We keep hearing from small food and household-goods packers who still stack cartons by hand, two shifts a day, and can't keep people in the job. I want a collaborative palletizer for them: a six-axis robot arm on its own cabinet, with the operator's console built in. Cartons arrive on a conveyor at one end, and the arm stacks them on a pallet at either side. Plan on 200 a year. It's a mid-priced product, so cost matters, but a station that stands still costs us the customer.

Cartons weigh up to 20 kg and measure from 300 x 250 mm to 600 x 400 mm. They stand tight against each other, so only the top is free to hold. Pallets go up to 1,200 x 1,200 mm, right against the long sides, and the finished stack is 1.8 m high with the pallet. I want six cartons a minute, and six years of two shifts (about 24,000 h) without new gearboxes. The station should take no more than 1,650 x 950 mm of floor and weigh under 550 kg. Drilling the floor is fine. The hall is dry but full of cardboard dust. There's a 230 V, 16 A socket and air at 6 bar, nothing else.

People will walk up to change pallets and there's no room for a fence, so it has to suit collaborative work under ISO 10218. Customers can add a floor scanner. A stop or a power cut mustn't drop the carton or the arm. Customers also bring their own grippers, so end the wrist in an ISO 9409-1-50-4-M6 face. We have welding, sheet-metal and machine shops and a few printers. Foundries, forges, moulders, extruders, rubber and spring makers and board assemblers are all within a day's drive.

The designer's answer:

**What the far corner of the pallet asks for**

The smallest carton in the far corner sets the reach. With the pallet against a 750 mm wide base and a stop at its rear corner, that carton's centre lies 1,450 mm out and up to 603 mm along from the arm's first axis, so 1,570 mm away. The gripper hangs 378 mm below the wrist-pitch axis, so a 1.8 m stack needs that axis at 2,178 mm. The tool runs 212 mm beside the first axis, which leaves 1,556 mm in the arm's own plane. From a shoulder at 1,390 mm that is √(1,556² + 788²) = 1,744 mm. Links of 1,010 and 850 mm give 1,860 mm, enough to raise the gripper about 230 mm above the top layer.

At full stretch the carton alone puts 20 x 9.81 x 1.86 = 365 N m on the shoulder. With the estimated masses of arm and gripper it is about 1,080 N m. A hard stop may put 2,700 N m on the base, an estimate still to be tested.

**Fixed pedestal or lift column**

A lift column could hold the arm level at each layer, but the arm would still need 1,556 mm. That saves 0.30 m, or 60 N m of payload torque. In return there is a seventh driven axis, which lifts about 100 kg of arm on guides that must bear the whole tilting moment. I fix the pedestal.

It is a 203 mm square steel tube with a wall of 7.9 mm, sized for stiffness. Under 1,080 N m its 933 mm tilt by 0.12 mrad, or 0.23 mm at the outstretched wrist. The cabinet is a 1.9 mm sheet shell around it and carries none of the arm's load.

The station's weight answers about 4.7 kN x 0.34 m = 1,600 N m, less than a hard stop gives. Ballast would add some 330 kg and break the mass limit. Four M12 anchors through lugs on the feet do it instead: the remaining 1,100 N m over 0.67 m pulls 0.8 kN on each of two anchors rated at 10 kN.

**Links that pass each other**

The order is base, shoulder, elbow, forearm roll, wrist pitch, tool roll. The upper arm stands 266 mm to one side and the forearm comes 220 mm back, so the elbow folds 167° either way. Links in one plane would meet much earlier, and cartons beside the cabinet need a folded arm.

The links are aluminium tubes of 127 and 101.6 mm with 5 mm walls, bonded and screwed to cast ends. At the shoulder's peak of 1,530 N m the upper tube sees 27 MPa in its plain length, and under 40 MPa at the bored, countersunk end even if the casting inside takes nothing.

**Six joints from three sizes**

Each joint has a frameless motor, a strain wave reducer, a spring brake and two encoders around a hollow axis. Planetary gears are cheaper, but their backlash would blur the difference between the encoders, which helps to sense contact. Rated and peak torques are 688 and 1,530 N m at base and shoulder, 382 and 800 at elbow and forearm roll, and 87 and 160 at the wrist.

- Shoulder: 9 N m x 160 x 0.75 for friction gives 1,080 N m continuously, just the load at full stretch with the tool hanging. Nothing is spare, so that must stay brief.
- Elbow: 4.3 x 120 x 0.75 = 387 N m against about 350.
- Wrist pitch: 1.4 x 100 x 0.75 = 105 N m against about 118 with the tool and a 250 mm high carton held out, so only briefly.

With arm and tool both stretched, shoulder, elbow and wrist pitch see about 1,200, 470 and 118 N m. All three are above rated and below peak, so that pose must stay brief. Larger reducers would enlarge their housings for a pose that palletizing hardly uses.

Over a pallet the shoulder holds 740 to 900 N m, which is also above rated. A cycle's mean of 790 N m at 430 rpm gives its reducer 10,000 x (688/790)³ x 2,000/430 = 30,700 h.

**Bearing the tilt**

The large reducer's own rollers may bear 759 N m of tilt. That serves the shoulder, with about 450 in a normal stop, but not the base. So the base gets a crossed roller bearing on a 168 mm circle: 2 x 2,700/0.168 = 32 kN against a static rating of 96 kN. A thin-webbed flange carries the reducer's torque to the foot and yields to tilt, so the two bearings don't strain each other.

A hard stop can overload the shoulder's rollers: the base's peak of 1,530 N m reaches them nearly whole as tilt. Before release the base's stopping torque must be capped, or the shoulder get a larger bearing.

The two large link joints have coned lips, drawn together by a two-part clamp. With flanks of 12° and 6° for friction, two M6 at 10 kN give 2π x 10/(2 tan 18°), nearly 100 kN along the axis, which keeps the faces shut to about 4,000 N m. A bolted flange would need an outside rim or access from within. The smaller joints use radial screws under a cover band.

**Holding a carton by its lid**

Side clamps need gaps that a tight layer doesn't have, so the gripper sucks. Thirty-six 40 mm cups on two extruded bars cover 286 x 245 mm, inside the smallest lid. At 42 N each they hold 1,510 N, against 400 N for a 20 kg carton lifted at 2 g. Valves in the cup stems shut uncovered cups.

A 10 micron filter keeps dust from the ejector. The ejector's air valve latches and a non-return valve shuts the hose, so the carton stays on in a stop. In a power cut a buffer battery keeps the controls alive for 15 minutes. When they shut down, the controller leaves the ejector's air on if a carton hangs, because on the non-return valve alone a leaky one can fall. If the cut stops the compressor too, that valve is all that's left. Blow-off air and a release valve let it go.

**Wires inside, hose outside**

Two power wires and a control cable make a row 15 mm wide, which passes the 21 mm bore of the large cable tubes. A 22 mm vacuum hose doesn't, so it runs outside in four printed eyes. The price is that it can't follow the joints' full ±360°, and the installer sets soft limits.

At the shoulder the harness winds as a flat spiral: 360° over 1.3 m is 277°/m, against 360 for the cable. The wrist pitch has only 0.6 m and the tool roll's leads 0.7, so a full turn gives 600 and 514°/m. Their soft limits must be ±216° and ±252°, or the leads longer.

**Stopping beside people**

Each brake holds at least 1.25 times its load in the stretched pose; at the shoulder 12 x 160 = 1,920 N m against 1,200. Two processors per joint check each other. Force is judged from motor current and gear wind-up, since torque sensors in six joints would cost more. The tool is kept under 2 m/s, and a scanner on the safety socket slows it to 250 mm/s when someone comes near. Until a scanner is plugged in, the safety controller holds the tool to 250 mm/s, since nothing else would slow it for people.

**Processes for 200 stations**

- Housings, flared ends, motor cans and foot are sand cast in A356 on simple patterns, then machined at their seats, the cans all over. Milling such hollows from solid wastes most of the block, and die-casting tools are too dear for 200 to 400 a year.
- Shafts, flanges, end shields and clamps are turned.
- Base and pedestal are cut plate and sawn tube, welded. The arm's mounting face is ground after welding.
- The caps are moulded in ABS, because their deep screw wells rule out thermoforming. One cap tool with extra pins also makes the release valve's cap.

Reducers, motors, brakes, encoders, bearings, cups, controller, safety relay and the 48 V, 3 kW supply are bought.

**Building and repairing it**

The welded base gets its feet, pedestal and wired backplate, then the cabinet is lowered over them. Joints are built and greased on the bench. The arm goes up link by link with the harness laid in, then come gripper, hose and side panels. Levelling, anchoring and calibration follow on site. For service, four screws free a joint's cap, with every plug on top of the board behind it. Eight screws free a side panel. Inside it a 10 mm filter mat covers the vent slots, since dust on the hot power supply can catch fire; the mat pulls off its hook tape for washing.

**Check against the brief**

- Carton in the far corner, 1.8 m stack: met, 1,744 of 1,860 mm. Paths around the stack are to be tested.
- 20 kg: met at pallet reach within peak torques; the stretched pose only briefly.
- Carton sizes: the smallest lid covers all cups, but with only 2.5 mm to spare at two edges, so cartons must arrive well lined up. That and the grip on large, off-centre cartons are to be tested.
- Six a minute: to be tested. About 6 m of path at a mean of 1 m/s leaves 4 s for gripping and settling. At 250 mm/s the path alone takes 24 s, so without a scanner this is missed.
- 24,000 h: 30,700 h calculated for the shoulder's reducer, to be tested. The other five still have to be calculated.
- Floor: met, 1,460 mm over the anchor lugs by 750 mm, or 866 mm with the pallet stop swung out. A second stop would make it 982 mm, over the limit, so two need narrower posts and shorter plates that jut 100 mm at most, not 116.
- Mass: 480 kg estimated, to be weighed.
- 230 V, 16 A: met. 3 kW out draws about 14 A.
- Air at 6 bar: not shown. The ejector's feed pressure and air use have to be worked out.
- Dust: to be tested. Joints are gasketed and the cabinet's vent slots have filter mats, but 2 mm gaps between the top covers and round the pedestal's head are open and need foam strips, which aren't in the model yet. Whether the fan cools enough through the mats is to be tested too.
- ISO 10218: to be assessed. Full speed near people depends on the scanner, which isn't included. Contact forces at 250 mm/s, carton included, must be measured against ISO/TS 15066.
- No dropped carton or arm: brakes and valves provide for it while there is air, also with the main switch off. A power cut that stops the compressor too ends the ejector's air, and then a leaky carton can fall, so there it is missed; how long one holds is to be tested.
- Tool face: met for pilot bore, threads, pin and rim. The flange's last 7 mm are turned to the standard's 63 mm; the plain cone would end 84 mm across, and a gripper that centres on the rim would need an adapter.
- Standstill: not shown. Repair times and a set of spares are still to be settled.
- Cost: not costed; the bought parts need quotes before release.

Two more weak spots remain. Only one pallet stop is supplied, though the other rear corner has its screws. The forearm root is thicker at its neck than the wall that feeds it, so that wall must be thickened, and the first casting should be cut open there.

**What to do next**

Both points hold up the release, and the model that follows has neither yet.

1. A power cut can stop the compressor too, so the buffer must also drive the arm to set the carton down; its size has to be worked out, and it will cost more.
2. Should every station include a scanner, at a higher price? Without one it can't stack six cartons a minute.

design.py (build123d, millimetres) builds the pieces and their assembly, and ends with product, the parts list, where each made piece names the folder of its shop programs. Its other words: bodies: what moves as one, the first standing still; joins: how the copies of a body hold; joints: a tree, each at 0 in the pose drawn; couples: gears, screws, belts and cables; cables: drawn only; order: each copy with the way it comes from, and how far; show: about six seconds of the product at work; stands: false if it is held, hung or bolted down; mounted: what a wall, door or bench holds; beside: lies by the product; yearly: how many are made in a year; spec: the ratings, loads, sizes and flows of such a product; drives: what moves each axis; tools: tool points with their payload; unit: two parts of one bought reducer or screw. Part 1 of 5:

FILE: design.py
"""Six-axis collaborative palletizer with a vacuum gripper, on a console cabinet."""

import math
from collections import defaultdict
from functools import cache
from types import SimpleNamespace as Sizes

from build123d import *


# ---------------------------------------------------------------- base and pedestal
DECK_Z, DECK_T = 200, 15.88
BASE_REAR, BASE_FRONT, BASE_W = -560, 770, 750
BASE_L, BASE_X = BASE_FRONT - BASE_REAR, (BASE_FRONT + BASE_REAR) / 2
RAIL_W, RAIL_H, RAIL_WALL = 76.2, 127, 5
RAIL_Z = DECK_Z - DECK_T - RAIL_H / 2
CROSS_X = 140  # two cross members under the pedestal
PAD_SIDE, PAD_T, PAD_IN = 56, 15.88, 70  # tapped pads for the feet
PAD_Z = DECK_Z - DECK_T - RAIL_H - PAD_T
LEVELLER_M, LEVELLER_D, LEVELLER_H, LEVELLER_STUD, STUD_HOLE = 16, 75, 28, 80, 18  # the stud runs up into the rail
ANCHOR_AT, ANCHOR_HOLE, ANCHOR_W, ANCHOR_T = PAD_IN + 35, 14, 60, 12
ANCHOR_M, ANCHOR_OUT = 12, 30
LEVELLERS = [(x, y * (BASE_W - RAIL_W) / 2) for x in (BASE_REAR + PAD_IN, BASE_FRONT - PAD_IN) for y in (-1, 1)]
STOP_L, STOP_W, STOP_T, STOP_POST, STOP_H, STOP_WALL, STOP_LID = 215, 120, 9.53, 101.6, 100, 4, 3.04
# The pallet stop is stowed on the deck. Turned over and swung outboard on the same screws, at either rear corner,
# its post juts 108 from the deck's edge and reaches down to 97 above the floor, where the end of a pallet meets it.
STOP_PITCH = 45
STOP_HOLES = [(28 + a * STOP_PITCH, 26 + b * STOP_PITCH) for a in (0, 1) for b in (0, 1)]  # from the deck's rear corner; the deck has the first three
STOP_POST_X = 156
COLUMN, COLUMN_WALL, COLUMN_R = 203.2, 7.938, 16
SOLE, SOLE_T, SOLE_PITCH = 340, 19.05, 2 * CROSS_X
SOLE_HOLES = [(a * SOLE_PITCH / 2, b * SOLE_PITCH / 2) for a in (-1, 0, 1) for b in (-1, 0, 1) if a or b]
GUSSET_W, GUSSET_H, GUSSET_T, GUSSET_OFF = 62, 180, 9.53, 65
MOUNT_Z, HEAD, HEAD_T, HEAD_BORE, HEAD_THREAD = 1190, 252, 37.8, 130, 21
COLUMN_L = MOUNT_Z - HEAD_T - DECK_Z - SOLE_T
WINDOW_Z, HOSE_WINDOW_D, HOSE_WINDOW_Z = 700, 50, 1050  # windows in the column for the harness and the vacuum hose
LOOP_Z, LOOP_W = 380, 65  # the harness hangs down the column to here, and rises again to its window

# ---------------------------------------------------------------- cabinet
SHEET = 1.9
CAB_REAR, CAB_FRONT, CAB_W, CAB_TOP = -230, 770, 480, 1160
SLOPE_X, SLOPE = 385, 36
NOSE_Z = CAB_TOP - (CAB_FRONT - SLOPE_X) * math.tan(math.radians(SLOPE))
REAR_R, BROW_R, NOSE_R = 18, 60, 110
INNER_W = CAB_W - 2 * SHEET
COVER_REAR, COVER_FRONT, COVER_GAP = -195, 350, 1
COVER_SPLIT = -20  # the top comes off in two halves, with the arm in place
LEDGE_L, LEDGE_UNDER, LEDGE_OUT = 360, 15, 10  # a strip under each wall's lip carries the cover's edge
LEDGE_SCREW_AT, LEDGE_PITCH = 8, 160  # its screws, from the seam
MARGIN, SILL, OPENING_R, PANEL_GAP = 72, 64, 35, 1.5
REBATE_T, REBATE_IN, REBATE_OUT = SHEET, 24, 15
PANEL_SCREWS = [(-86, 1076), (320, 1076), (520, 956), (685, 358), (598, 277), (-63, 277), (-145, 358), (-145, 1008)]
SLOT_N, SLOT_PITCH, SLOT_L, SLOT_W, SLOT_X, SLOT_Z = 15, 30, 158, 6, 487, 392
MAT_W, MAT_H, MAT_T = 156, 540, 10  # a filter mat covers the slots from inside
ANGLE, ANGLE_WALL = 31.75, 3
ANGLE_Y = INNER_W / 2 - 19
COVER_SCREWS = [-170, COVER_SPLIT - 17, COVER_SPLIT + 17, 192, 325]
SKID_L = 900
SKID_SCREWS = [(CAB_REAR + CAB_FRONT) / 2 + u for u in (-360, -120, 120, 360)]
PANEL_HOLE = 22.5  # IEC 60947-5-1
LAMPS = [(322, -180), (322, 180)]
SCREEN_U, SCREEN_H, SCREEN_W, SCREEN_RIM = 180, 250, 330, 18  # down the slope
BUTTON_U, BUTTON_PITCH = 368, 75
ISOLATOR_Z, FAN_Z, FAN, FAN_PITCH = 700, 420, 120, 105
REGULATOR_Y, REGULATOR_Z, REGULATOR_OUT, REGULATOR_PITCH = 25, 402, 45, 60
MODULE, SPACER, BOWL_COLLAR = 40, 10, 18  # the air unit is two square modules, with its bracket's spacer between them
BONNET_D, BONNET_H, LOCK_RING_H, NIPPLE_D, NIPPLE_HEX = 26, 8, 9, 11, 7
TWIN_OUT, TWIN_PITCH, TWIN_DROP = 16, 16, 34  # the twin elbow on its outlet: the axis from the port, between its two tubes, and down to their mouths
AIR_INLETS, MAINS_INLET = [(100, 315), (140, 315)], (170, 280)  # where the tubes and the cord end
SIGNAL_INLET = (90, 262)  # the conveyor's and the pallets' sensors plug in here
SAFETY_INLET = (-110, 262)  # and here the cell's scanner or light curtain, and the stop buttons at the pallets
EARTH_Y, EARTH_Z, EARTH_PITCH, EARTH_WAYS, EARTH_WAY = 150, 480, 120, 8, 11  # the earth bar on the rear wall
CLIP_RISE, MAINS_Y, MAINS_CLIPS = 7, -188, (-100, 200, 500)  # cable clips
EJECTOR_Y, EJECTOR_Z, EJECTOR_PITCH, VALVE_Z, VALVE_PITCH = -25, 660, 190, 470, 84
VENT_Z, VENT_HOLE = EJECTOR_Z - 20, 34  # the ejector blows out through the rear wall
BACK_X, BACK_Y, BACK_W, BACK_H, BACK_T, BACK_R = 455, 150, 500, 640, 3.04, 4  # the backplate is a pan, folded toward its units
CHEEK_LOW, CHEEK_TOP, BACK_FOOT, BACK_LIP, BACK_RELIEF = 110, 30, 33, 25, 4  # two tapered cheeks, each with a foot, and lips at top and bottom
BACK_FEET = [(BACK_X + way * (BACK_W / 2 + 19), BACK_Y - deep) for way in (-1, 1) for deep in (22, 92)]
DIN_Z, DIN_L, DIN_GAP, DIN_SCREWS = 760, 480, 5, (-230, 0, 230)  # top-hat rail 35 x 7.5, EN 60715
SUPPLY = Sizes(x=420, z=360, w=278, h=178, deep=64)
CONTROLLER = Sizes(x=400, z=580, w=220, h=130, deep=56)
BUFFER = Sizes(x=610, z=540, w=90, h=110, deep=64)
PRECHARGE = Sizes(x=640, z=380, w=40, h=115, deep=20, pitch=130)  # the precharge resistor
LUG = 16

# ---------------------------------------------------------------- joints
# A joint's own frame: z along its axis toward the output, x along its branch, origin where the two cross.
GAP = 1  # between two links that turn on each other
BULGE, FULLNESS, BLUNT = 2, 0.035, 2  # a barrel swells at its middle; a cap's corners are fuller than an egg's; the power that rounds its tip
BLEND, CAP_BOSS_R, CAP_BOSS_H = 0.035, 6.5, 17  # the blend between barrel and branch is in diameters
CAP_WALL, CAP_DRAFT, CAP_ANGLES, CAP_INSET = 3, 1.5, (32, -32, 130, -130), 8.5
GASKET_T, GASKET_GAP, CAP_THREAD = 1.5, 1, 12  # a cap's gasket of soft closed-cell NBR foam (ASTM D1056 2B1), free and fitted
CAP_STOP_D = {3: 6.5, 4: 8}  # by screw: the collars on which a cap stands
BAND_T, CAST_R = 1, 3
SEAL_W, PILOT, CAN_FLOOR, BRAKE_PILOT, BEARING_W, WEB, RING_W, POCKET, HEAD_H = 6, 3, 11, 1.5, 7, 6, 8, 11, 7
LEAD, FIT, SPIGOT_FIT = 0.5, 0.04, 0.08  # lead-in chamfer; play of a pilot, and of the spigots between links
BOND, RETAIN = 0.05, 0.02  # glue line; play of a bearing's seat
WAVE_T, WAVE_H, WAVE_FREE = 0.3, 1, 2  # a floating bearing's wave spring: sheet, fitted and free height
WAVE_SPRINGS = {26: (3, 35), 37: (4, 37), 42: (5, 60), 58: (7, 85)}  # by the bearing's diameter: waves, and newtons as fitted
# A cup-type unit's wave generator has no bearings of its own, and draws its shaft into the cup with up to 430 N. So its rotor runs in two.
# The rear one locates it: a retainer nips the outer ring, and the ring nut clamps the inner one; it may bear 1000 N along the axis.
# The front one floats in an end shield, which shuts the reducer's grease off from motor and brake. A hat-type unit locates and seals its
# own shaft, so there the rear bearing floats under its retainer
RETAINER = Sizes(t=1.9, inward=3.5, outward=20, circle=11, m=3, l=8, screws=6, nip=0.1, play=0.4)  # diameters from the bearing's
SHIELD = Sizes(web=4, spigot=2, boss=68, lip=2, journal=45, bearing=58, shoulder=48.5, m=4, l=14, screws=6)
GENERATOR = Sizes(hub=50, seal=62, pilot=6, web=10, rise=3.5, race=14, well=44.5, tube_seal=47, boss=56)  # its hub is hard and ground, for the seal's lip
SHAFT_SEAL_W, CORD, CORD_GROOVE = 7, 1.5, (2, 1.15)  # shaft seals, DIN 3760; an O-ring's cord, and its groove's width and depth
OUTPUT_O_RING = 45  # a cup's bore is open to its grease; this ring in the unit's output face shuts it off from the flange's screw holes
DRUM_W, CUP_WALL, STACK_GAP, JOURNAL_PRESS = 16, 0.8, 0.3, 0.01  # the magnets' seat; the flexspline's wall; what the ring nut has left to draw; a k5 journal
RING_NUT_H, RING_NUT_WALL, RING_NUT_PITCH, RING_NUT_THREAD = 4, 3.5, 1, 6.5  # a ring nut clamps each encoder ring; the shafts reverse, so it is a locking one
DOWEL_PRESS = 0.02  # the hole that holds a dowel is reamed this much under
DIAMOND = Sizes(head=8.5, land=0.25, flank=30)  # a pin that clocks a piece beside a close pilot has a diamond head; its lands' width is in diameters
SHANK_PLAY = 0.1  # the housing's hole for the round end of the motor can's pin is reamed this much over
SEAL_PRESS, LIP_PRESS = 0.3, 0.6  # a lip seal's interference in its bore and on its shaft
BOARD_T = 1.6
NOTCH_R, READER_HOLE = 6, 5
SINK_HEAD, SINK_FOOT, SINK_BACK, SINK_NECK, SINK_W, SINK_SCREW_Y = 17, 29, 40, 8, 40, 12  # a block under the wide board's bridge
SINK_PAD, SINK_GAP = 2.5, 2  # its thermal pad, free and fitted
BRAKE_ANGLES, POST_ANGLES, READER_ANGLES, READER_SPREAD = (60, 180, 300), (45, 135, 225, 315), (90, 270), 18

POWER_D, WRIST_POWER_D, CONTROL_D, LANE_GAP = 4.9, 3, 4, 0.6  # the harness: two FEP wires of 8 or 2.5 mm2 beside eight loose cores in a braid
SENSOR_D, SENSOR_AT, RELEASE_D = 2.4, 4.5, 6  # down the last axis two sensors' leads lie beside the release valve's tube
COIL_H, POST_T, POST_W, POST_H, POST_BACK = 16, 2.5, 10, 31, 4  # the harness's spiral lies this high in an output flange, and ends at a post this far from the wall
POST_FOOT, POST_SCREWS, TIE_W, TIE_T = 4, [(-1.5, -8.5), (-1.5, 8.5)], 2.5, 1
MINI_FIT, MEGA_FIT, MICRO_FIT, JST_VH, JST_PH = (38, 10), (24, 5.7), (18, 3), (17, 3.96), (8, 2)  # keyed plugs: height when mated, pitch of the poles
MEGA_PEG_D, MEGA_PEGS = 3, [(-6.2, -3.2), (6.2, -3.2)]  # the pegs of a Mega-Fit socket, from the middle of its poles

# What lies behind the motor comes in two sizes. Every socket is on the board's top, under the cap: x, y and kind
WIDE = Sizes(name="Wide", journal=40, bearing=52, hub=38, flats=36, ring_seat=35, bore=31, tube=28, tube_stock=28.575, tube_seat=25, tube_bore=21, tube_bearing=37, tube_bearing_w=7, tube_bearing_no=6805,
             brake_d=110, brake_pcd=98, screw=4, ring_d=54, ring_g=(60, 72), reader=10, pocket_d=84, mount_d=118, notch=20, notch_r=45, post_r=53, post_h=15, board_d=136, wire=POWER_D,
             sockets={"motor": (55, 0, MINI_FIT), "brake": (53, -27, JST_PH), "thermistor": (53, 27, JST_PH), "motor encoder": (23, -53, JST_PH), "output encoder": (23, 53, JST_PH),
                      "branch power": (-10, 48, MINI_FIT), "branch control": (10, 36, MICRO_FIT), "tube power": (-50, 14, MINI_FIT), "tube control": (-50, -14, MICRO_FIT),
                      "wrist power": (-29, 16, MEGA_FIT)})
SLIM = Sizes(name="Slim", journal=30, bearing=42, hub=28, flats=26.4, ring_seat=25, bore=21, tube=19.05, tube_stock=19.05, tube_seat=17, tube_bore=14, tube_bearing=26, tube_bearing_w=5, tube_bearing_no=6803,
             brake_d=76, brake_pcd=68, screw=3, ring_d=38, ring_g=(25, 35), reader=9, pocket_d=60, mount_d=86, notch=16, notch_r=32.5, post_r=38, post_h=12, board_d=96, wire=WRIST_POWER_D,
             sockets={"motor": (40, 0, JST_VH), "brake": (37, -17, JST_PH), "thermistor": (37, 17, JST_PH), "motor encoder": (12, -39, JST_PH), "output encoder": (12, 39, JST_PH),
                      "branch power": (-9, 34, MEGA_FIT), "branch control": (8, 25, MICRO_FIT), "tube power": (-34, 9, MEGA_FIT), "tube control": (-35, -12, MICRO_FIT),
                      "tool": (-1, -33, JST_PH), "tool sensors": (-28, 19, JST_PH)})


# The large links end in coned lips that meet under the band, where a clamp in two halves wedges them together. Its two M6 at 10 kN
# give 100 kN along the axis: the faces stay shut to 4000 N m of bending, and hold 2000 N m of torque without their dowel
VEE = Sizes(face=11, lip=180, lip_t=4.5, neck=169, flank=12, pilot=3, pin_pcd=160)
CLAMP = Sizes(play=0.5, floor=0.6, split=3.5, m=6, l=30, at=96, seat=14, well=10.5, thread=15)


def mount_height(k):
    return POCKET + k.tube_bearing_w + WAVE_H + 2


def joint_size(**sizes):
    """A joint's sizes, with the levels along its axis that follow from them."""
    usual = dict(shell=sizes["name"], flared=False, blend=BLEND * sizes["d"], point=BLUNT, fullness=FULLNESS, crown=1, cap_draft=CAP_DRAFT, cap_angles=CAP_ANGLES)
    s = Sizes(**usual | sizes)
    s.r = s.d / 2
    s.out = s.front - SEAL_W  # the reducer's output face
    s.seat = s.out - s.gear.outz  # underside of its flange
    s.ledge = s.seat - s.can_flange  # the housing's face that carries can and reducer
    s.back = s.seat - s.gear.depth
    s.shielded = not s.gear.shaft
    s.step = s.back - SHIELD.web * s.shielded - 1  # where the can narrows to the stator
    s.stack_top = s.step - 1.5 - s.motor.head
    s.stack_end = s.stack_top - s.motor.stack
    s.lip_seat = s.back + SHIELD.spigot - SHAFT_SEAL_W  # in the end shield: the seal's back, and the front bearing's
    s.race = s.lip_seat - LEAD - BEARING_W
    s.stub = s.lip_seat + GENERATOR.pilot if s.shielded else s.stack_end - 2 + WEB  # where the rotor's shaft meets the reducer's input
    s.floor = s.stack_end - s.motor.head - 2.5  # the rear bearing's front
    s.can_floor = s.floor + (-RETAINER.nip if s.shielded else RETAINER.play)
    s.brake_top = s.floor - CAN_FLOOR + BRAKE_PILOT
    s.brake_end = s.brake_top - s.brake_h
    s.mount_h = mount_height(s.kit)
    s.mount_end = s.brake_end - s.mount_h
    s.tube_end = s.mount_end - HEAD_H - 1
    s.board = s.mount_end - s.kit.post_h
    s.spigot_l = VEE.face + VEE.pilot if s.clamped else s.socket
    s.tip = s.front + GAP + s.spigot_l  # end of the output flange's spigot
    s.cup = s.spigot / 2 - s.spigot_wall  # radius of its hollow
    s.post = min(s.cup, s.spigot / 2 - 5) - POST_BACK  # and of the harness's post in it
    s.screw_line = s.band / 2  # radial screws, from the mouth of a socket
    s.pin_line = s.band - s.pin / 2 - 1.5  # and the radial dowel that clocks the spigot in it
    s.lead_r = (s.motor.od + s.motor.gap_d) / 4 - 0.5
    return s


# The size 50 and 40 reducers are cup-type units, 190 and 160 across, of 8.9 and 5 kg. Only the cable tube passes the bores of their wave
# generator and cup; their lengths are estimates. The generator comes loose, and goes on the rotor's shaft first.
# The size 25 is a hat-type unit, whose hollow shaft runs right through.
# The size 50's crossed rollers (circle 119) may bear 759 N m of tilt. The shoulder puts 450 on them; the base, with 1080 at full
# stretch, has a main bearing of its own. Teeth and rollers aren't drawn
LARGE = joint_size(
    name="Large", d=210, front=115, branch=150, rim=110, egg=124, cap_h=20, cap_edge=5, dome=30, slant=0, band=22,
    wall=6, ring=20, clamped=True, socket=15, spigot=150, spigot_wall=3, land=186, seal=198, pin=6, pin_l=16, cap_m=4, cap_l=25, grip=15,
    can_d=158, can_flange=8, disc=12, dowel=6, brake_h=30, brake_nm=12, brake_w=22, brake_g=1700, kit=WIDE, core=4.9, lead_hole=12.5, dive=95, rated=688, peak=1530, speed=130,
    gear=Sizes(size=50, ratio=160, nm=688, od=190, ft=16, pcd=174, m=8, l=40, body=152, nose=158, depth=40, outz=32, outd=112, opcd=84, om=12, ol=30, on=8,
               bore=31, way=40, shaft=0, mouth=128, wide=20, ipcd=38, im=3, il=16, oring=130, spcd=140, grams=(6200, 1900, 950)),
    motor=Sizes(od=150, stack=25, head=7.5, gap_d=116, bore=98, rim=3, slots=36, poles=42, nm=9, rpm=3500, grams=(877, 355, 603)))
MEDIUM = joint_size(
    name="Medium", d=170, front=95, branch=124, rim=89, egg=102, cap_h=65, cap_edge=9, dome=0, slant=0, band=20,
    wall=5, ring=16, clamped=False, socket=22, spigot=150, spigot_wall=9, land=150, seal=162, radial_n=16, radial_m=6, radial_l=16, pin=6, pin_l=16, cap_m=3, cap_l=20, grip=12,
    can_d=132, can_flange=7, disc=10, dowel=5, brake_h=22, brake_nm=6, brake_w=16, brake_g=1100, kit=WIDE, core=3, lead_hole=9, dive=76, rated=382, peak=800, speed=160,
    gear=Sizes(size=40, ratio=120, nm=382, od=160, ft=14, pcd=144, m=6, l=35, body=126, nose=126, depth=36, outz=30, outd=90, opcd=68, om=10, ol=25, on=8,
               bore=31, way=32, shaft=0, mouth=103, wide=16, ipcd=38, im=3, il=16, oring=105, spcd=114, grams=(3400, 1150, 650)),
    motor=Sizes(od=115, stack=25, head=6.5, gap_d=87, bore=72, rim=2.8, slots=24, poles=28, nm=4.3, rpm=3200, grams=(549, 185, 367)))
# The elbow is a medium joint in a shell of its own. Its branch tapers to a knee and flows on into the flare, whose lap carries the tube;
# its cap leans in all round, and the skirt runs down from a blunt crown to a point on the branch.
ELBOW = joint_size(**vars(MEDIUM) | dict(shell="Elbow", flared=True, blend=8, rim=87, egg=113, point=1.2, fullness=0.015, slant=-4,
                                         cap_h=67, cap_edge=12, crown=0.85, cap_draft=4, cap_angles=(35, -35, 115, -115)))
KNEE, KNEE_D, KNEE_R, ELBOW_NECK = 135, 160, 60, 200  # along the branch
SMALL = joint_size(
    name="Small", d=126, front=70, branch=95, rim=67, egg=76, cap_h=48, cap_edge=7, dome=0, slant=10, band=17,
    wall=4.5, ring=12, clamped=False, socket=19, spigot=108, spigot_wall=7, land=108, seal=118, radial_n=8, radial_m=4, radial_l=14, pin=5, pin_l=16, cap_m=3, cap_l=20, grip=12,
    can_d=94, can_flange=5, disc=7, dowel=4, brake_h=18, brake_nm=1.5, brake_w=10, brake_g=420, kit=SLIM, core=2, lead_hole=6, dive=56, rated=87, peak=160, speed=190,
    gear=Sizes(size=25, ratio=100, nm=87, od=115, ft=9, pcd=102, m=4, l=25, body=90, nose=90, depth=27.5, outz=21, outd=76, opcd=58, om=5, ol=16, on=8,
               bore=29, way=36, shaft=35, ind=46, ipcd=40, im=3, il=12, grams=(1400, 420, 230)),
    motor=Sizes(od=85, stack=13, head=5.5, gap_d=63, bore=51, rim=2.2, slots=18, poles=20, nm=1.4, rpm=3300, grams=(164, 84, 120)))
GEAR_SCREWS, ROTOR_SCREWS, ROTOR_THREAD, DOWEL_ANGLE = 12, 6, 9, 195

# The base's main bearing lies in the foot: sealed crossed rollers on a circle of 168, C 42 kN, C0 96 kN. Its static safety is 5 in a
# stop's 1530 N m and 3 at 2700. A carrier ties its inner ring to the housing. The base flange takes the reducer's torque to the foot
# through a thin web, which yields to tilt, so the reducer's own rollers bear under a tenth of it. Levels in the joint's frame
MAIN = Sizes(bore=130, od=205, high=25.4, offset=1, rollers=168, inner_pcd=145, outer_pcd=190, m=6, sink=6.5, inner_l=30, outer_l=40)
MAIN_TOP = LARGE.out + LARGE.disc
MAIN_END = MAIN_TOP + MAIN.high
CARRIER = Sizes(d=195, bore=120, seat=LARGE.out + 1, well=14, screw_l=60)
HUB = Sizes(d=118, bore=106, web=3, rim=6, rim_bore=172, access=12, pin=8, pin_l=20)

# ---------------------------------------------------------------- arm
SHOULDER_Z, UPPER_ARM, FOREARM = 1390, 1010, 850
ELBOW_Z = SHOULDER_Z + UPPER_ARM
UPPER_Y = -(LARGE.branch + GAP + LARGE.front)
FORE_Y = UPPER_Y + MEDIUM.front + GAP + MEDIUM.branch
WRIST_Y = FORE_Y - (SMALL.front + GAP + SMALL.branch)
FOOT_H = SHOULDER_Z - LARGE.front - GAP - MOUNT_Z
FOOT_D, FOOT_RIM, FOOT_COLLAR, FOOT_PCD, FOOT_SEAT, FOOT_POCKET, FOOT_BORE, FOOT_DOWEL_R = 256, 16, 6, 230, 16, 18.5, 174, 108
FOOT_SHELF, SHELF_THREAD = SHOULDER_Z - MOUNT_Z - MAIN_END - HUB.rim, 18  # it carries base flange and main bearing
FOOT_BEVEL, FOOT_WASHER = (9, 8), (18, 10.5, 1.6)  # the rim's bevel, across and high; a hardened washer under each screw, ISO 7092
BOSS_W, BOSS_H, BOSS_Y, HOSE_Z, HOSE_D = 88, 53, 130, 32, 22
OUTLET_W, OUTLET_H, OUTLET_T, OUTLET_HOLE = 80, 32, 3.04, 25
OUTLET_SCREWS = [(a * 33, b * 10) for a in (-1, 1) for b in (-1, 1)]
TUBE_WALL, TUBE_LAP, TUBE_SKIN, TUBE_SCREWS, TUBE_SCREW_M, TUBE_SCREW_AT, FLARE_WALL, LAP_WALL = 5, 40, 0.5, 8, 5, 12, 6, 8
UPPER_D, FORE_D = 127, 101.6
# The flared ends: the joint they meet, the tube they carry, the straight collar and the length to the tube's end; the wall that feeds the neck
SHOULDER_FLARE = Sizes(joint=LARGE, tube=UPPER_D, collar=3, length=130, wall=9, male=True)
ROOT_FLARE = Sizes(joint=MEDIUM, tube=FORE_D, collar=32, length=128, wall=FLARE_WALL, male=False)
WRIST_FLARE = Sizes(joint=SMALL, tube=FORE_D, collar=6, length=62, wall=FLARE_WALL, male=True)
UPPER_L = UPPER_ARM - LARGE.branch - SHOULDER_FLARE.length - ELBOW_NECK
FORE_L = FOREARM - MEDIUM.front - GAP - ROOT_FLARE.length - WRIST_FLARE.length - SMALL.branch
SADDLE_W, SADDLE_T, SADDLE_SPLIT, CLIP_W, CLIP_T, EYE_OFF, EYE_WALL = 22, 4, 3, 12, 0.8, 25, 4

# ---------------------------------------------------------------- tool
TOOL_RING_H, TOOL_FLOOR, TOOL_PCD, TOOL_PILOT = 36, 8, 88, 72
CONE_H, CONE_TOP, CONE_END, CONE_HOLLOW = 36, 120, 92, 22  # the cone ends at the rim's shoulder
CONE_SEAT, CONE_NOTCH = 24, 10.5  # the cone's six screws lie in notches round its end
ISO_PCD, ISO_PILOT, ISO_D, ISO_RIM = 50, 31.5, 63, 7  # ISO 9409-1-50-4-M6; the rim's length
ISO_ANGLES, ISO_DOWEL = (0, 90, 180, 270), 45
STEM_L, STEM_D, STEM_FLANGE, STEM_BORE, STEM_R = 112, 32, 10, 12, 2
# The stem stands on a second flange, with the same screws and dowel as the first, and a way through it for the first's screws
STEM_FOOT_D, STEM_FOOT, STEM_ANGLES, STEM_DOWEL, STEM_ACCESS = 66, 12, (35, 145, 215, 325), 62, 11
STEM_SLOT, STEM_SLOT_W, STEM_SLOT_Z = 26, 7.5, 38  # the release valve's tube and the sensors' leads leave here
PLATE_W, PLATE_L, PLATE_T, PLATE_R = 158, 400, 12.7, 3
PLATE_RECESS = PILOT + LEAD  # deeper than the stem's pilot is long, so that its flange bears
BAR_L, BAR_W, BAR_H, BAR_WALL, BAR_FLOOR, BAR_Y = 244, 122, 52, 2.5, 6, 82
BAR_RIB, BAR_ROOF, BAR_SCREWS = 14, 7, [(x, y) for x in (-55, 55) for y in (-38, 38)]
BAR_PORTS = [(y * 54, z) for y in (-1, 1) for z in (10, BAR_H - 10)]  # screw ports at the ends
CUP_PITCH, CUP_D, CUP_H, CUP_STEM = 41, 40, 46, 12
CUPS = [((i - 2.5) * CUP_PITCH, j * CUP_PITCH) for i in range(6) for j in (-1, 0, 1)]
END_T, END_R, END_SINK, END_BORE = 16, 3, 5, 8
BAR_GASKET_T, BAR_GASKET_GAP = 1, 0.85  # free and fitted
INLET_X, LINK_X = 30, 18 - BAR_L / 2
VACUUM_SENSOR_H = 32  # it stands opposite the far bar's inlet; a plug shuts that port of the near bar
EYE_X, EYE_M, EYE_L, EYE_OUT, EYE_HOLE, EYE_NUT = 50, 12, 50, 20, 12.5, 4
PLATE_WINDOWS = [(0, way * 162, 62) for way in (-1, 1)] + [(a * INLET_X, b * BAR_Y, 46) for a in (-1, 1) for b in (-1, 1)] + [(-EYE_X, 0, 40)]
G8, G4, G2, G1 = (9.73, 0.907), (13.16, 1.337), (20.96, 1.814), (33.25, 2.309)  # pipe threads G1/8, G1/4, G1/2 and G1, ISO 228
CHECK_H, TEE_H, TEE_PORT = 14, 30, (22, 0, 13)  # non-return valve and hose adapter; the blow-off's tee and its side port
BARB_D, BARB_L, UNION, UNION_AT, UNION_L = 17, 20, (24, 1.5), 8, 8  # the hose's barb, and the thread of its nut
FITTING_H, PORT_DEEP = UNION_AT + UNION_L + BARB_L, 8
NUT_PLATE_D, NUT_PLATE_T = 80, 3.04  # under the cap's crown, for the valve's legs
VALVE_LEGS, VALVE_LEG_H = [(a * 15, b * 15) for a in (-1, 1) for b in (-1, 1)], 50

PITCH = {2.5: 0.45, 3: 0.5, 4: 0.7, 5: 0.8, 6: 1, 8: 1.25, 10: 1.5, 12: 1.75, 16: 2}
CLEAR = {2.5: 2.9, 3: 3.4, 4: 4.5, 5: 5.5, 6: 6.6, 8: 9, 10: 11, 12: 13.5}
CAP_HEAD = {2.5: (4.5, 2), 3: (5.5, 2.5), 4: (7, 3), 5: (8.5, 4), 6: (10, 5), 8: (13, 6), 10: (16, 8), 12: (18, 10)}  # ISO 4762: head, key
CLINCH = {4: (5.4, 7.9), 5: (6.4, 8.7)}  # self-clinching nuts: shank and hole, body
SUNK_HEAD, SUNK_BELOW = 2.24, 0.4  # ISO 10642, in diameters; a head lies this far under a round face
UP, DOWN = (Align.CENTER, Align.CENTER, Align.MIN), (Align.CENTER, Align.CENTER, Align.MAX)
CUT = Mode.SUBTRACT


# ================================================================ features
def polar(r, angle):
    return r * math.cos(math.radians(angle)), r * math.sin(math.radians(angle))


def spaced(n, start=0):
    return [start + 360 * k / n for k in range(n)]


def facing(origin, z_dir, x_dir=None):
    return Location(Plane(origin, x_dir=x_dir, z_dir=z_dir))


def circle_of(d, angles, z, way=1):
    """Places on a bolt circle at the level z, looking along way * z."""
    return [facing((*polar(d / 2, a), z), (0, 0, way)) for a in angles]


def radial(r, n, z):
    """Places round a cylinder, looking outward."""
    return [facing((*polar(r, a), z), (*polar(1, a), 0)) for a in spaced(n, 180 / n)]


def chamfered(corners):
    """A corner is (u, v), (u, v, chamfer) or (u, v, 0, radius of the arc that leads to it). Gives (u, v, radius)."""
    points = []
    for k, (u, v, *more) in enumerate(corners):
        if more and more[0]:
            for a, b, *_ in (corners[k - 1], corners[(k + 1) % len(corners)]):
                share = more[0] / math.hypot(a - u, b - v)
                points.append((u + (a - u) * share, v + (b - v) * share, 0))
        else:
            points.append((u, v, more[1] if len(more) > 1 else 0))
    return points


def outline(corners, plane=Plane.XZ):
    """A closed sketch through the corners; in XZ it is the half section of a turned piece."""
    points = chamfered(corners)
    with BuildSketch(plane) as sketch:
        with BuildLine():
            for a, b in zip(points[-1:] + points, points):
                RadiusArc(a[:2], b[:2], b[2]) if b[2] else Line(a[:2], b[:2])
        make_face()
    return sketch.sketch


def ring(outer, inner, z0, z1, lead=0):
    return outline([(inner / 2, z0, lead), (outer / 2, z0, lead), (outer / 2, z1, lead), (inner / 2, z1, lead)])


def holes(places, d, depth):
    with Locations(*places):
        Cylinder(d / 2, depth, align=DOWN, mode=CUT)


def tapped(places, m, depth):
    """Blind threads, drilled two pitches deeper."""
    holes(places, m, depth)
    holes(places, m - PITCH[m], depth + 2 * PITCH[m])


def countersunk(places, m, depth):
    holes(places, CLEAR[m], depth)
    with Locations(*[at * Pos(0, 0, 1) for at in places]):
        Cone(m / 2, SUNK_HEAD * m / 2 + 1, (SUNK_HEAD - 1) * m / 2 + 1, align=DOWN, mode=CUT)


def hexagon(flats, z=0):
    with BuildSketch(Plane.XY.offset(z)) as sketch:
        RegularPolygon(flats / 2, 6, major_radius=False)
    return sketch.sketch


def slab(w, h, r, z=0, x=0, y=0):
    with BuildSketch(Plane.XY.offset(z)) as sketch:
        with Locations((x, y)):
            RectangleRounded(w, h, r)
    return sketch.sketch


# ================================================================ standard parts
def make_screw(m, length):
    head, key = CAP_HEAD[m]
    with BuildPart() as screw:
        revolve(outline([(0, -length), (m / 2, -length, 0.3), (m / 2, 0), (head / 2, 0), (head / 2, m, m / 10), (0, m)]), Axis.Z)
        extrude(hexagon(key, m), -0.55 * m, mode=CUT)
    return screw.part


def make_sunk_screw(m, length):
    with BuildPart() as screw:
        revolve(outline([(0, -length), (m / 2, -length, 0.4), (m / 2, -(SUNK_HEAD - 1) * m / 2), (SUNK_HEAD * m / 2, 0), (0, 0)]), Axis.Z)
        extrude(hexagon(0.62 * m), -0.45 * m, mode=CUT)
    return screw.part


def make_button_screw(m, length):
    with BuildPart() as screw:
        revolve(outline([(0, -length), (m / 2, -length, 0.4), (m / 2, 0), (0.95 * m, 0), (0.95 * m, 0.08 * m), (0.4 * m, 0.55 * m, 0, -m), (0, 0.55 * m)]), Axis.Z)
        extrude(hexagon(0.6 * m, 0.55 * m), -0.35 * m, mode=CUT)
    return screw.part


def make_dowel(d, length):
    with BuildPart() as pin:
        Cylinder(d / 2, length, align=UP)
        chamfer(pin.edges().filter_by(GeomType.CIRCLE), d / 10)
    return pin.part


def make_diamond_pin(d, length):
    """Its head stands on z = 0, under the round shank. It bears on two lands along y, and is relieved along x."""
    r, land = (d - FIT) / 2, DIAMOND.land * d / 2
    heel = math.sqrt(r ** 2 - land ** 2)
    waist = land + heel * math.tan(math.radians(DIAMOND.flank))
    with BuildPart() as pin:
        revolve(outline([(0, 0), (r, 0, d / 10), (r, DIAMOND.head), (d / 2, DIAMOND.head), (d / 2, length, d / 10), (0, length)]), Axis.Z)
        with BuildSketch():
            Polygon((waist, 0), (land, -heel), (land, -d), (d, -d), (d, d), (land, d), (land, heel), align=None)
            mirror(about=Plane.YZ)
        extrude(amount=DIAMOND.head, dir=(0, 0, 1), mode=CUT)
    return pin.part


def make_ring(outer, inner, high, lead=0):
    """A washer, or one ring of a bearing."""
    with BuildPart() as piece:
        revolve(ring(outer, inner, 0, high, lead), Axis.Z)
    return piece.part


def make_bearing_ring(bore, outer, wide, inner):
    race = 0.16 * (outer - bore)
    return make_ring(bore + 2 * race, bore, wide, 0.2) if inner else make_ring(outer, bore + 2 * race + 0.4, wide, 0.3)


def make_wave_spring(bearing):
    """As fitted behind the outer ring of a bearing of that diameter."""
    swing, waves = (WAVE_H - WAVE_T) / 2, WAVE_SPRINGS[bearing][0]
    wave = lambda r: Edge.make_spline([(*polar(r, a), swing * (1 + math.cos(math.radians(waves * a)))) for a in spaced(12 * waves)], periodic=True)
    with BuildPart() as spring:
        extrude(Face.make_surface_from_curves(wave(bearing / 2 - 2.5), wave(bearing / 2 - 0.2)), WAVE_T, dir=(0, 0, 1))
    return spring.part


def make_shaft_seal(shaft, bore):
    """Its back lies on z = 0, and its lip looks toward the grease."""
    outer, lip, heel = (bore + SEAL_PRESS) / 2, (shaft - LIP_PRESS) / 2, shaft / 2 + 1
    with BuildPart() as seal:
        revolve(outline([(heel, 0), (outer, 0, 0.3), (outer, SHAFT_SEAL_W), (outer - 1.5, SHAFT_SEAL_W), (outer - 1.5, 1.5), (heel + 1.2, 1.5),
                         (heel + 1.2, SHAFT_SEAL_W - 0.5), (lip + 0.8, SHAFT_SEAL_W - 0.5), (lip, SHAFT_SEAL_W - 1.5), (heel, 2.5)]), Axis.Z)
    return seal.part


def make_o_ring(bore):
    with BuildPart() as cord:
        Torus((bore + CORD) / 2, CORD / 2)
    return cord.part


def make_ring_nut(m):
    """It bears on z = 0, and is turned by the slots in its face."""
    with BuildPart() as nut:
        revolve(ring(m + 2 * RING_NUT_WALL, m, 0, RING_NUT_H, 0.3), Axis.Z)
        with Locations((0, 0, RING_NUT_H)), PolarLocations(m / 2 + RING_NUT_WALL, 4):
            Box(4, 3, 2, align=DOWN, mode=CUT)
    return nut.part


def make_nut(m, flats, high):
    with BuildPart() as nut:
        extrude(hexagon(flats), high)
        Hole(m / 2)
    return nut.part


def make_clinch_nut(m):
    shank, body = CLINCH[m]
    with BuildPart() as nut:
        revolve(outline([(m / 2, -0.9), (shank / 2, -0.9), (shank / 2, 0), (body / 2, 0), (body / 2, 2), (m / 2, 2)]), Axis.Z)
    return nut.part


def make_lock_nut():
    with BuildPart() as nut:
        extrude(hexagon(8), 4.7)
        revolve(outline([(0, 4.7), (3.75, 4.7), (3.75, 6.2, 0.55), (0, 6.2)]), Axis.Z)
        Hole(2.5)
    return nut.part


STUD_L, STUD_FLANGE, STUD_FOOT = 12, 6.5, 1  # ISO 13918 PT M5


def make_weld_stud():
    with BuildPart() as stud:
        revolve(outline([(0, 0), (STUD_FLANGE / 2, 0), (STUD_FLANGE / 2, STUD_FOOT, 0.25), (2.24, STUD_FOOT), (2.24, 2), (2.5, 2), (2.5, STUD_L, 0.5), (0, STUD_L)]), Axis.Z)
    return stud.part


def make_grommet(hole, bore, wall, lip):
    """The wall lies under z = 0."""
    r, flange = hole / 2, hole / 2 + lip
    with BuildPart() as grommet:
        revolve(outline([(bore / 2, lip, 0.4), (flange, lip, 0.4), (flange, 0), (r, 0), (r, -wall), (flange, -wall), (r, -wall - lip), (bore / 2, -wall - lip)]), Axis.Z)
    return grommet.part


GRIP_L, GRIP_LIP, GRIP_SQUEEZE = 4, 1.5, 0.3


def across(wire, lane):
    """The harness's two wires of that diameter and its control cable lie side by side."""
    edge = wire + CONTROL_D / 2 + LANE_GAP
    return (wire / 2 - edge, 1.5 * wire + LANE_GAP - edge, edge - CONTROL_D / 2)[lane]


def lanes(wire):
    """Where each of the three lies, and its diameter."""
    return [(across(wire, lane), d) for lane, d in enumerate((wire, wire, CONTROL_D))]


def make_harness_grip(bore, row):
    """A slit plug, pushed in up to its flange, that squeezes a row of cables."""
    r = (bore + SEAL_PRESS) / 2
    with BuildPart() as grip:
        revolve(outline([(0, GRIP_LIP), (bore / 2 + GRIP_LIP, GRIP_LIP, 0.4), (bore / 2 + GRIP_LIP, 0), (r, 0), (r, -GRIP_L, 0.6), (0, -GRIP_L)]), Axis.Z)
        for y, d in row:
            holes([Pos(0, y, GRIP_LIP)], d - GRIP_SQUEEZE, GRIP_LIP + GRIP_L)
        with Locations((0, row[0][0], GRIP_LIP)):
            Box(GRIP_SQUEEZE, bore, GRIP_LIP + GRIP_L, align=(Align.CENTER, Align.MIN, Align.MAX), mode=CUT)
    return grip.part


def make_tube_bush(k):
    """It lines the mouth of a cable tube, in which the harness turns freely."""
    r, bore = (k.tube_bore + 0.1) / 2, k.tube_bore / 2 - 1
    with BuildPart() as bush:
        revolve(outline([(bore, GRIP_LIP, 0.8), (r + GRIP_LIP, GRIP_LIP), (r + GRIP_LIP, 0), (r, 0), (r, -2 * GRIP_L, 0.4), (bore, -2 * GRIP_L, 0.4)]), Axis.Z)
    return bush.part


def tie_loop(wire):
    """What the cable tie goes round, at the post: how far inward, and from and to which height."""
    return max(wire, CONTROL_D), COIL_H - wire / 2, COIL_H + across(wire, 2) - across(wire, 0) + CONTROL_D / 2


def make_harness_post():
    """The harness lies against x = 0. Its tie passes a window, and a notch in the top."""
    low, window, notch_floor = tie_loop(POWER_D)[1] - TIE_T - 0.3, tie_loop(WRIST_POWER_D)[1], tie_loop(WRIST_POWER_D)[2]
    with BuildPart() as post:
        extrude(slab(8, 24, 3.5, 0, POST_T - 4), POST_FOOT)
        extrude(slab(POST_T, POST_W, 0.5, 0, POST_T / 2), POST_H)
        holes([Pos(x, y, POST_FOOT) for x, y in POST_SCREWS], CLEAR[3], POST_FOOT)
        for start, end in ((low, window), (notch_floor, POST_H)):
            with Locations((0, 0, start)):
                Box(3 * POST_T, TIE_W + 0.5, end - start, align=UP, mode=CUT)
    return post.part


def make_harness_tie(wire):
    """Drawn tight, and cut off at its head."""
    inward, low, high = tie_loop(wire)
    with BuildPart() as tie:
        with BuildSketch(Plane.XZ), Locations(((POST_T - inward) / 2, (low + high) / 2)):
            RectangleRounded(inward + POST_T + 2 * TIE_T, high - low + 2 * TIE_T, TIE_T)
            Rectangle(inward + POST_T, high - low, mode=CUT)
        extrude(amount=TIE_W / 2, both=True)
        with Locations((-2.5, 0, high)):
            Box(4, 4.5, 3, align=UP)
    return tie.part


POST_FLATS, POST_THREAD, POST_RELIEF = 5.5, 6, 0.75

def make_standoff(high):
    with BuildPart() as post:
        Cylinder(0.59 * POST_FLATS, high, align=UP)
        chamfer(post.edges().filter_by(GeomType.CIRCLE), 0.08 * POST_FLATS)
        extrude(hexagon(POST_FLATS).rotate(Axis.Z, 30), high, mode=Mode.INTERSECT)
        holes([Pos(0, 0, high)], 3, POST_THREAD)
        Cylinder(1.5 - 0.65 * PITCH[3], POST_RELIEF, align=DOWN)
        with Locations((0, 0, -POST_RELIEF)):
            Cylinder(1.5, POST_THREAD - POST_RELIEF, align=DOWN)
        chamfer(post.edges().group_by(Axis.Z)[0], 0.3)
    return post.part


# ================================================================ joints: housing and cap
def egg_radius(s, angle, grown=1.0, blunt=False):
    """The outline of a cap: round, drawn out toward the branch. grown = 0 is the plain barrel."""
    a = math.radians(angle)
    drawn = 1 - abs(math.sin(a)) ** (BLUNT if blunt else s.point) if math.cos(a) > 0 else 0
    return s.r + grown * ((s.egg - s.r) * drawn + s.fullness * s.r * math.sin(2 * a) ** 2)


def egg(s, z, inset=0.0, grown=1.0, share=1.0, slant=0.0, blunt=False):
    """A section at z. With slant it turns about its tip, so that its round end rises."""
    a = math.radians(slant)
    points = [polar((egg_radius(s, b, grown, blunt) - inset) * share, b) for b in spaced(24, 180)]
    with BuildSketch(Plane((0, 0, z + s.egg * math.tan(a)), (math.cos(a), 0, -math.sin(a)), (math.sin(a), 0, math.cos(a)))) as sketch:
        with BuildLine():
            add(Edge.make_spline([Vector(x / math.cos(a), y) for x, y in points], periodic=True, parameters=list(range(25))))
        make_face()
    return sketch.sketch


def cap_screws(s):
    return [polar(egg_radius(s, a) - CAP_INSET, a) for a in s.cap_angles]


def seam_drop(s, x):
    """How much further the cap's skirt reaches at x than at its tip."""
    return (s.egg - x) * math.tan(math.radians(s.slant))


def barrel_sections(s, inset=0.0):
    """From the cap's seam to the nose."""
    rows = [(-s.rim - (inset > 0), 0, 1, 1), (-s.rim / 2, 0.75 * BULGE, 0.45, 0.5), (0, BULGE, 0.08, 0), (s.front / 2, 0.75 * BULGE, 0, 0), (s.front, 0, 0, 0)]
    return [egg(s, z, inset - swell, grown, slant=s.slant * lean) for z, swell, grown, lean in rows]


def branch_end(s):
    """The mouth of the branch's socket, looking out."""
    return facing((s.branch, 0, 0), (1, 0, 0), (0, 0, 1))


def lip_thickness(r):
    return VEE.lip_t + (VEE.lip / 2 - r) * math.tan(math.radians(VEE.flank))


def coned_lip(face):
    """The corners of a clamped link's end, from its face at that level back along its neck."""
    return [(VEE.lip / 2, face, 0.3), (VEE.lip / 2, face - VEE.lip_t), (VEE.neck / 2, face - lip_thickness(VEE.neck / 2)), (VEE.neck / 2, face - VEE.face)]


def lip_dowel(face):
    return Pos(VEE.pin_pcd / 2, 0, face)


def socket_mouth(s):
    """The corners of a socket, from its floor over the mouth to the end of the band's step."""
    if s.clamped:
        return [(s.spigot / 2, -s.socket), (s.spigot / 2, -VEE.face, LEAD), *coned_lip(-VEE.face), (s.r, -s.band)]
    return [(s.spigot / 2, -s.socket), (s.spigot / 2, 0, LEAD), (s.r - BAND_T, 0), (s.r - BAND_T, -s.band), (s.r, -s.band)]


def spigot_tip(s, mouth):
    """The corners of a spigot that rises from a socket's mouth at that level, from inside its tip outward."""
    tip, pilot = mouth + s.spigot_l, (s.spigot - FIT) / 2
    if s.clamped:
        return [(s.cup, tip, LEAD), (pilot, tip, LEAD), (pilot, mouth + VEE.face), *coned_lip(mouth + VEE.face)]
    return [(s.cup, tip, LEAD), ((s.spigot - SPIGOT_FIT) / 2, tip, 1)]


def socket_screws(s):
    return radial(s.r - BAND_T - SUNK_BELOW, s.radial_n, -s.screw_line)


def socket_pin(s):
    """The dowel is pressed in from outside, and the band covers it."""
    return facing((s.r - BAND_T, 0, -s.pin_line), (1, 0, 0))


def pin_hole(s, at):
    holes([at], s.pin - DOWEL_PRESS, s.r - s.spigot / 2)


def slot_floor(s, mouth):
    return mouth + s.pin_line - s.pin / 2 - LEAD


def pin_slot(s, mouth):
    """It takes the socket's dowel, so that the spigot goes in one way only and can't turn."""
    with Locations(((s.spigot - s.spigot_wall) / 2, 0, slot_floor(s, mouth))):
        Box(s.spigot_wall + 2, s.pin + FIT, s.socket, align=UP, mode=CUT)


def neck_end(lap=0.0):
    """On the elbow's branch, looking out: where the tube begins, or that far inside it."""
    return facing((ELBOW_NECK + lap, 0, 0), (1, 0, 0), (0, 0, 1))


def lap_profile(d, neck):
    """The corners of the lap that is bonded into a tube of that diameter, from its shoulder at that level round to its bore. It points toward -z."""
    lap, end = (tube_seat(d) - 2 * BOND) / 2, neck - TUBE_LAP
    return [(lap, neck), (lap, end, 1), (lap - LAP_WALL, end, LEAD), (lap - LAP_WALL, neck)]


def flared_branch(s):
    """The half section of the elbow's branch, along x."""
    with BuildSketch(Plane.XZ) as section:
        Polygon((0, 0), (ELBOW_NECK, 0), (ELBOW_NECK, UPPER_D / 2), (KNEE, KNEE_D / 2), (0, s.r), align=None)
        fillet(section.vertices().filter_by_position(Axis.X, KNEE - 1, KNEE + 1), KNEE_R)
    return section.sketch


def branch_hollow(s):
    """The corners of the branch's hollow, as (x, r)."""
    if s.flared:
        bore = lap_profile(UPPER_D, 0)[-1][0]
        return [(0, s.r - s.wall), (KNEE - 2, KNEE_D / 2 - FLARE_WALL), (ELBOW_NECK - 15, UPPER_D / 2 - 3), (ELBOW_NECK, bore), (ELBOW_NECK + TUBE_LAP, bore), (ELBOW_NECK + TUBE_LAP, 0)]
    shoulder, inside = s.branch - (s.band + 4 if s.clamped else s.socket), s.r - s.wall
    return [(0, inside), (shoulder - 16, inside), (shoulder - 5, s.spigot / 2 - 4), (s.branch, s.spigot / 2 - 4), (s.branch, 0)]


@cache
def housing_skin(shell):
    s = SHELLS[shell]
    with BuildPart() as skin:
        if s.flared:
            revolve(flared_branch(s), Axis.X)
        else:
            with Locations(branch_end(s)):
                Cylinder(s.r, s.branch, align=DOWN)
            split(bisect_by=Plane(Pos(0, 0, seam_drop(s, 0) - s.rim + 1) * Rot(0, s.slant, 0)))
        loft(barrel_sections(s))
        fillet(max(skin.edges().filter_by(GeomType.BSPLINE), key=lambda edge: edge.bounding_box().size.Z * edge.bounding_box().size.Y), s.blend)
    return skin.part


@cache
def housing_room(shell, stock=0.0):
    """The cored hollow. With stock, the bore for the can is that much smaller a side."""
    s = SHELLS[shell]
    bridge = s.ledge - s.ring
    with BuildPart() as barrel:
        loft(barrel_sections(s, s.wall))
        split(bisect_by=Plane.XY.offset(bridge), keep=Keep.BOTTOM)
        fillet(barrel.faces().sort_by(Axis.Z)[-1].edges(), CAST_R)
    with BuildPart() as branch:
        revolve(outline([(0, 0), *branch_hollow(s)]), Axis.X)
        with Locations((0, 0, bridge + 1)):  # the ring that carries the reducer bridges the branch
            Cylinder(s.r - 0.5, s.front, align=UP, mode=CUT)
    with BuildPart() as room:
        add([barrel.part, branch.part])
        with Locations((0, 0, bridge - 1)):
            Cylinder(s.can_d / 2 - stock, s.front - bridge + 1, align=UP)
        with Locations(*[(x, y, seam_drop(s, x) - s.rim - 3) for x, y in cap_screws(s)]):  # bosses for the cap's screws
            Cylinder(CAP_BOSS_R, CAP_BOSS_H + 3, align=UP, mode=CUT)
    return room.part


def nose_profile(s):
    """The bores for seal, reducer and motor can, from the nose inward."""
    gear = s.gear.od / 2 + 0.25
    return [(s.seal / 2 + LEAD, s.front), (s.seal / 2, s.front - LEAD), (s.seal / 2, s.out - 1), (gear, s.out - 1), (gear, s.ledge),
            (s.can_d / 2 + LEAD, s.ledge), (s.can_d / 2, s.ledge - LEAD), (s.can_d / 2, s.ledge - s.ring)]


def gear_screws(s, z):
    return circle_of(s.gear.pcd, spaced(GEAR_SCREWS), z)


def gear_dowel(s, z):
    return circle_of(s.gear.pcd, [DOWEL_ANGLE], z)


def cap_threads(s):
    return [facing((x, y, seam_drop(s, x) - s.rim - 1), (0, 0, -1)) for x, y in cap_screws(s)]


def elbow_lap():
    """The lap's corners, as (r, x)."""
    return [(r, -z, *more) for r, z, *more in lap_profile(UPPER_D, -ELBOW_NECK)]


def elbow_threads():
    return [neck_end() * at for at in radial(tube_seat(UPPER_D) / 2, TUBE_SCREWS, TUBE_SCREW_AT)]


def cut_socket(s):
    """The branch's mouth, with the holes for its dowel and screws."""
    mouth = branch_end(s)
    revolve(mouth * outline([(0, -s.socket), *socket_mouth(s), (s.r + 4, -s.band), (s.r + 4, 1), (0, 1)]), Axis.X, mode=CUT)
    if s.clamped:
        holes([mouth * lip_dowel(-VEE.face)], s.pin - DOWEL_PRESS, s.pin_l / 2)
    else:
        countersunk([mouth * at for at in socket_screws(s)], s.radial_m, s.r - s.spigot / 2 + 1)
        pin_hole(s, mouth * socket_pin(s))


def make_housing(s):
    with BuildPart() as housing:
        add(housing_skin(s.shell))
        add(housing_room(s.shell), mode=CUT)
        revolve(outline([(0, s.front), *nose_profile(s), (0, s.ledge - s.ring)]), Axis.Z, mode=CUT)
        holes(gear_screws(s, s.ledge), s.gear.m, s.ring + 2)
        holes(gear_dowel(s, s.ledge), s.dowel + SHANK_PLAY, s.ring + 2)
        tapped(cap_threads(s), s.cap_m, CAP_THREAD)
        if s.flared:
            revolve(outline(elbow_lap(), Plane.ZX), Axis.X)
            holes(elbow_threads(), TUBE_SCREW_M, LAP_WALL + 1)
        else:
            cut_socket(s)
    return housing.part


def cap_body(s, inset=0.0):
    """The cap's outside, or with inset the room in it. It stands on z = 0 and rises."""
    high, edge, lean = s.cap_h - inset, s.cap_edge - inset, math.tan(math.radians(s.cap_draft))
    rows = [(high - edge + rise, edge - out) for out, rise in (polar(edge, a) for a in (0, 22.5, 45, 67.5, 90))]
    sections = [egg(s, 0, inset, slant=-s.slant)] + [egg(s, z, inset + z * lean + rounding, s.crown, blunt=True) for z, rounding in rows]
    with BuildPart() as body:
        loft(sections[:2], ruled=True)
        loft(sections[1:])
        if s.dome:
            loft([egg(s, high - 1 + (s.dome + 1) * rise, inset, share=share) for rise, share in ((0, 0.87), (0.36, 0.76), (0.68, 0.58), (0.9, 0.35), (1, 0.12))])
    return body.part


def cap_seats(s):
    return [Pos(x, y, s.grip - seam_drop(s, x)) for x, y in cap_screws(s)]


def cap_wells(s):
    """The drafted wells of the screws' heads."""
    r = CAP_HEAD[s.cap_m][0] / 2 + 0.4
    with BuildPart() as wells:
        for seat in cap_seats(s):
            deep = s.cap_h + 4 - seat.position.Z
            with Locations(seat):
                Cone(r, r + deep / 100, deep, align=UP)
    return wells.part


def cap_holes(s):
    r, deep = CLEAR[s.cap_m] / 2, s.grip + GASKET_GAP + 1
    with BuildPart() as pins, Locations(*cap_seats(s)):
        Cone(r + deep / 100, r, deep, align=DOWN)
    return pins.part


def cap_bosses(s):
    """Columns round the wells, each tied to the wall."""
    with BuildPart() as bosses:
        with Locations(*[(x, y, -seam_drop(s, x) - 2) for x, y in cap_screws(s)]):
            Cone(5.9, 6.9, 100, align=UP)
        add(cap_body(s, CAP_WALL / 2), mode=Mode.INTERSECT)
    return bosses.part


def cap_stops(s):
    """Drafted collars under the columns. They pass the gasket and stand on the housing, and so set its squeeze"""
    r, deep = CAP_STOP_D[s.cap_m] / 2, GASKET_GAP + 1
    with BuildPart() as stops:
        with Locations(*[(x, y, -seam_drop(s, x)) for x, y in cap_screws(s)]):
            Cone(r - 0.1, r + 0.1, 2 * deep)
        split(bisect_by=Plane(Pos(0, 0, -GASKET_GAP) * seam_place(s)))
    return stops.part


def make_cap(s):
    with BuildPart() as cap:
        add(cap_body(s))
        add(cap_body(s, CAP_WALL), mode=CUT)
        add(cap_bosses(s))
        add(cap_stops(s))
        add(cap_wells(s), mode=CUT)
        add(cap_holes(s), mode=CUT)
    return cap.part


VALVE_CAP_HOLES = [(0, 0, 9), (0, -33, 6)]  # for the grommets of the air tube and of the coil's lead


def make_valve_cap():
    with BuildPart() as cap:
        add(make_cap(SMALL))
        holes([Pos(x, y, SMALL.cap_h) for x, y in VALVE_LEGS], CLEAR[3], 2 * CAP_WALL)
        for x, y, d in VALVE_CAP_HOLES:
            holes([Pos(x, y, SMALL.cap_h)], d, 2 * CAP_WALL)
    return cap.part


def make_nut_plate():
    with BuildPart() as plate:
        with BuildSketch():
            Circle(NUT_PLATE_D / 2)
            Circle(VALVE_CAP_HOLES[0][2] / 2 + 8, mode=CUT)
            with Locations((0, VALVE_CAP_HOLES[1][1] - 6)):
                SlotCenterToCenter(12, VALVE_CAP_HOLES[1][2] + 6, rotation=90, mode=CUT)
        extrude(amount=NUT_PLATE_T)
        holes([Pos(x, y, NUT_PLATE_T) for x, y in VALVE_LEGS], 3, NUT_PLATE_T)
    return plate.part


def seam_place(s):
    """The seam's plane, in the cap's frame."""
    return Pos(0, 0, -seam_drop(s, 0)) * Rot(0, -s.slant, 0)


def make_gasket(s):
    flat, ears = Plane(seam_place(s)), [(x / math.cos(math.radians(s.slant)), y) for x, y in cap_screws(s)]
    with BuildPart() as gasket:
        with BuildSketch() as shape:
            add(flat.to_local_coords(egg(s, 0, 0.3, slant=-s.slant)))
            add(flat.to_local_coords(egg(s, 0, s.wall, slant=-s.slant)), mode=CUT)
            with Locations(*[Pos(*at) * Rot(0, 0, a) for at, a in zip(ears, s.cap_angles)]):
                Circle(CAP_BOSS_R)
                Circle(CAP_STOP_D[s.cap_m] / 2 + 0.5, mode=CUT)
            fillet([v for v in shape.vertices() if any(abs(math.dist((v.X, v.Y), at) - CAP_BOSS_R) < 0.01 for at in ears)], 2)
        extrude(amount=GASKET_T)
    return gasket.part


BAND_SLIT = 0.6


def make_band(s):
    """A self-adhesive strip that covers a socket's screws or clamp."""
    with BuildPart() as band:
        revolve(ring(s.d, s.d - 2 * BAND_T, 0.2, s.band - 0.2), Axis.Z, 360 - math.degrees(BAND_SLIT / s.r))
    return band.part


# ================================================================ joints: made pieces inside
CLAMP_SCREW = facing((CLAMP.at, CLAMP.seat, -VEE.face), (0, 1, 0), (1, 0, 0))
CLAMP_THREAD = facing((-CLAMP.at, CLAMP.split, -VEE.face), (0, -1, 0))


def clamp_groove():
    """It bears on the lips' cones alone."""
    mouth, floor = VEE.neck / 2 + CLAMP.play, VEE.lip / 2 + CLAMP.floor
    return [(r, way * lip_thickness(r) - VEE.face) for r, way in ((mouth, 1), (floor, 1), (floor, -1), (mouth, -1))]


def clamp_blank():
    inner, outer, low = VEE.neck / 2 + CLAMP.play, LARGE.r - BAND_T, CLAMP.play - LARGE.band
    return [(inner, low, 0.3), (outer, low, 0.3), (outer, -CLAMP.play, 0.3), (inner, -CLAMP.play, 0.3)]


def make_link_clamp():
    """One half, in the frame of the socket's mouth. Its screw passes one end; the other half's screws into the other."""
    with BuildPart() as clamp:
        revolve(outline(clamp_blank() + clamp_groove()), Axis.Z)
        split(bisect_by=Plane((0, CLAMP.split, 0), z_dir=(0, 1, 0)))
        with BuildSketch(Plane(CLAMP_SCREW)), Locations((CLAMP.well / 2, 0)):  # the head's pocket
            SlotCenterToCenter(CLAMP.well, CLAMP.well)
        extrude(amount=LARGE.r, mode=CUT)
        holes([CLAMP_SCREW], CLEAR[CLAMP.m], CLAMP.seat)
        tapped([CLAMP_THREAD], CLAMP.m, CLAMP.thread)
    return clamp.part


def can_profile(s):
    m, k, end, seat = s.motor, s.kit, s.floor - CAN_FLOOR, (s.kit.bearing + RETAIN) / 2
    rear, shoulder = m.od / 2 + 4 if s.can_d > m.od + 10 else s.can_d / 2 - 0.5, s.floor - BEARING_W - (0 if s.shielded else WAVE_H)
    return [(s.gear.body / 2, s.seat, LEAD), (s.gear.od / 2, s.seat, LEAD), (s.gear.od / 2, s.ledge, LEAD), ((s.can_d - FIT) / 2, s.ledge),
            ((s.can_d - FIT) / 2, s.step - 3), (rear, s.step - 9), (rear, end, 1), (k.brake_d / 2, end, 0.3), (k.brake_d / 2, s.brake_top),
            (k.bearing / 2 - 2, s.brake_top), (k.bearing / 2 - 2, shoulder), (seat, shoulder), (seat, s.can_floor, LEAD),
            (m.od / 2 - m.rim + 1, s.can_floor), (m.od / 2 - m.rim + 1, s.stack_end), ((m.od + BOND) / 2, s.stack_end), ((m.od + BOND) / 2, s.step, LEAD),
            (s.gear.body / 2, s.step)]


def retainer_screws(k, z, way=1):
    """They lie between the brake's."""
    return circle_of(k.bearing + RETAINER.circle, spaced(RETAINER.screws, 180 / RETAINER.screws), z, way)
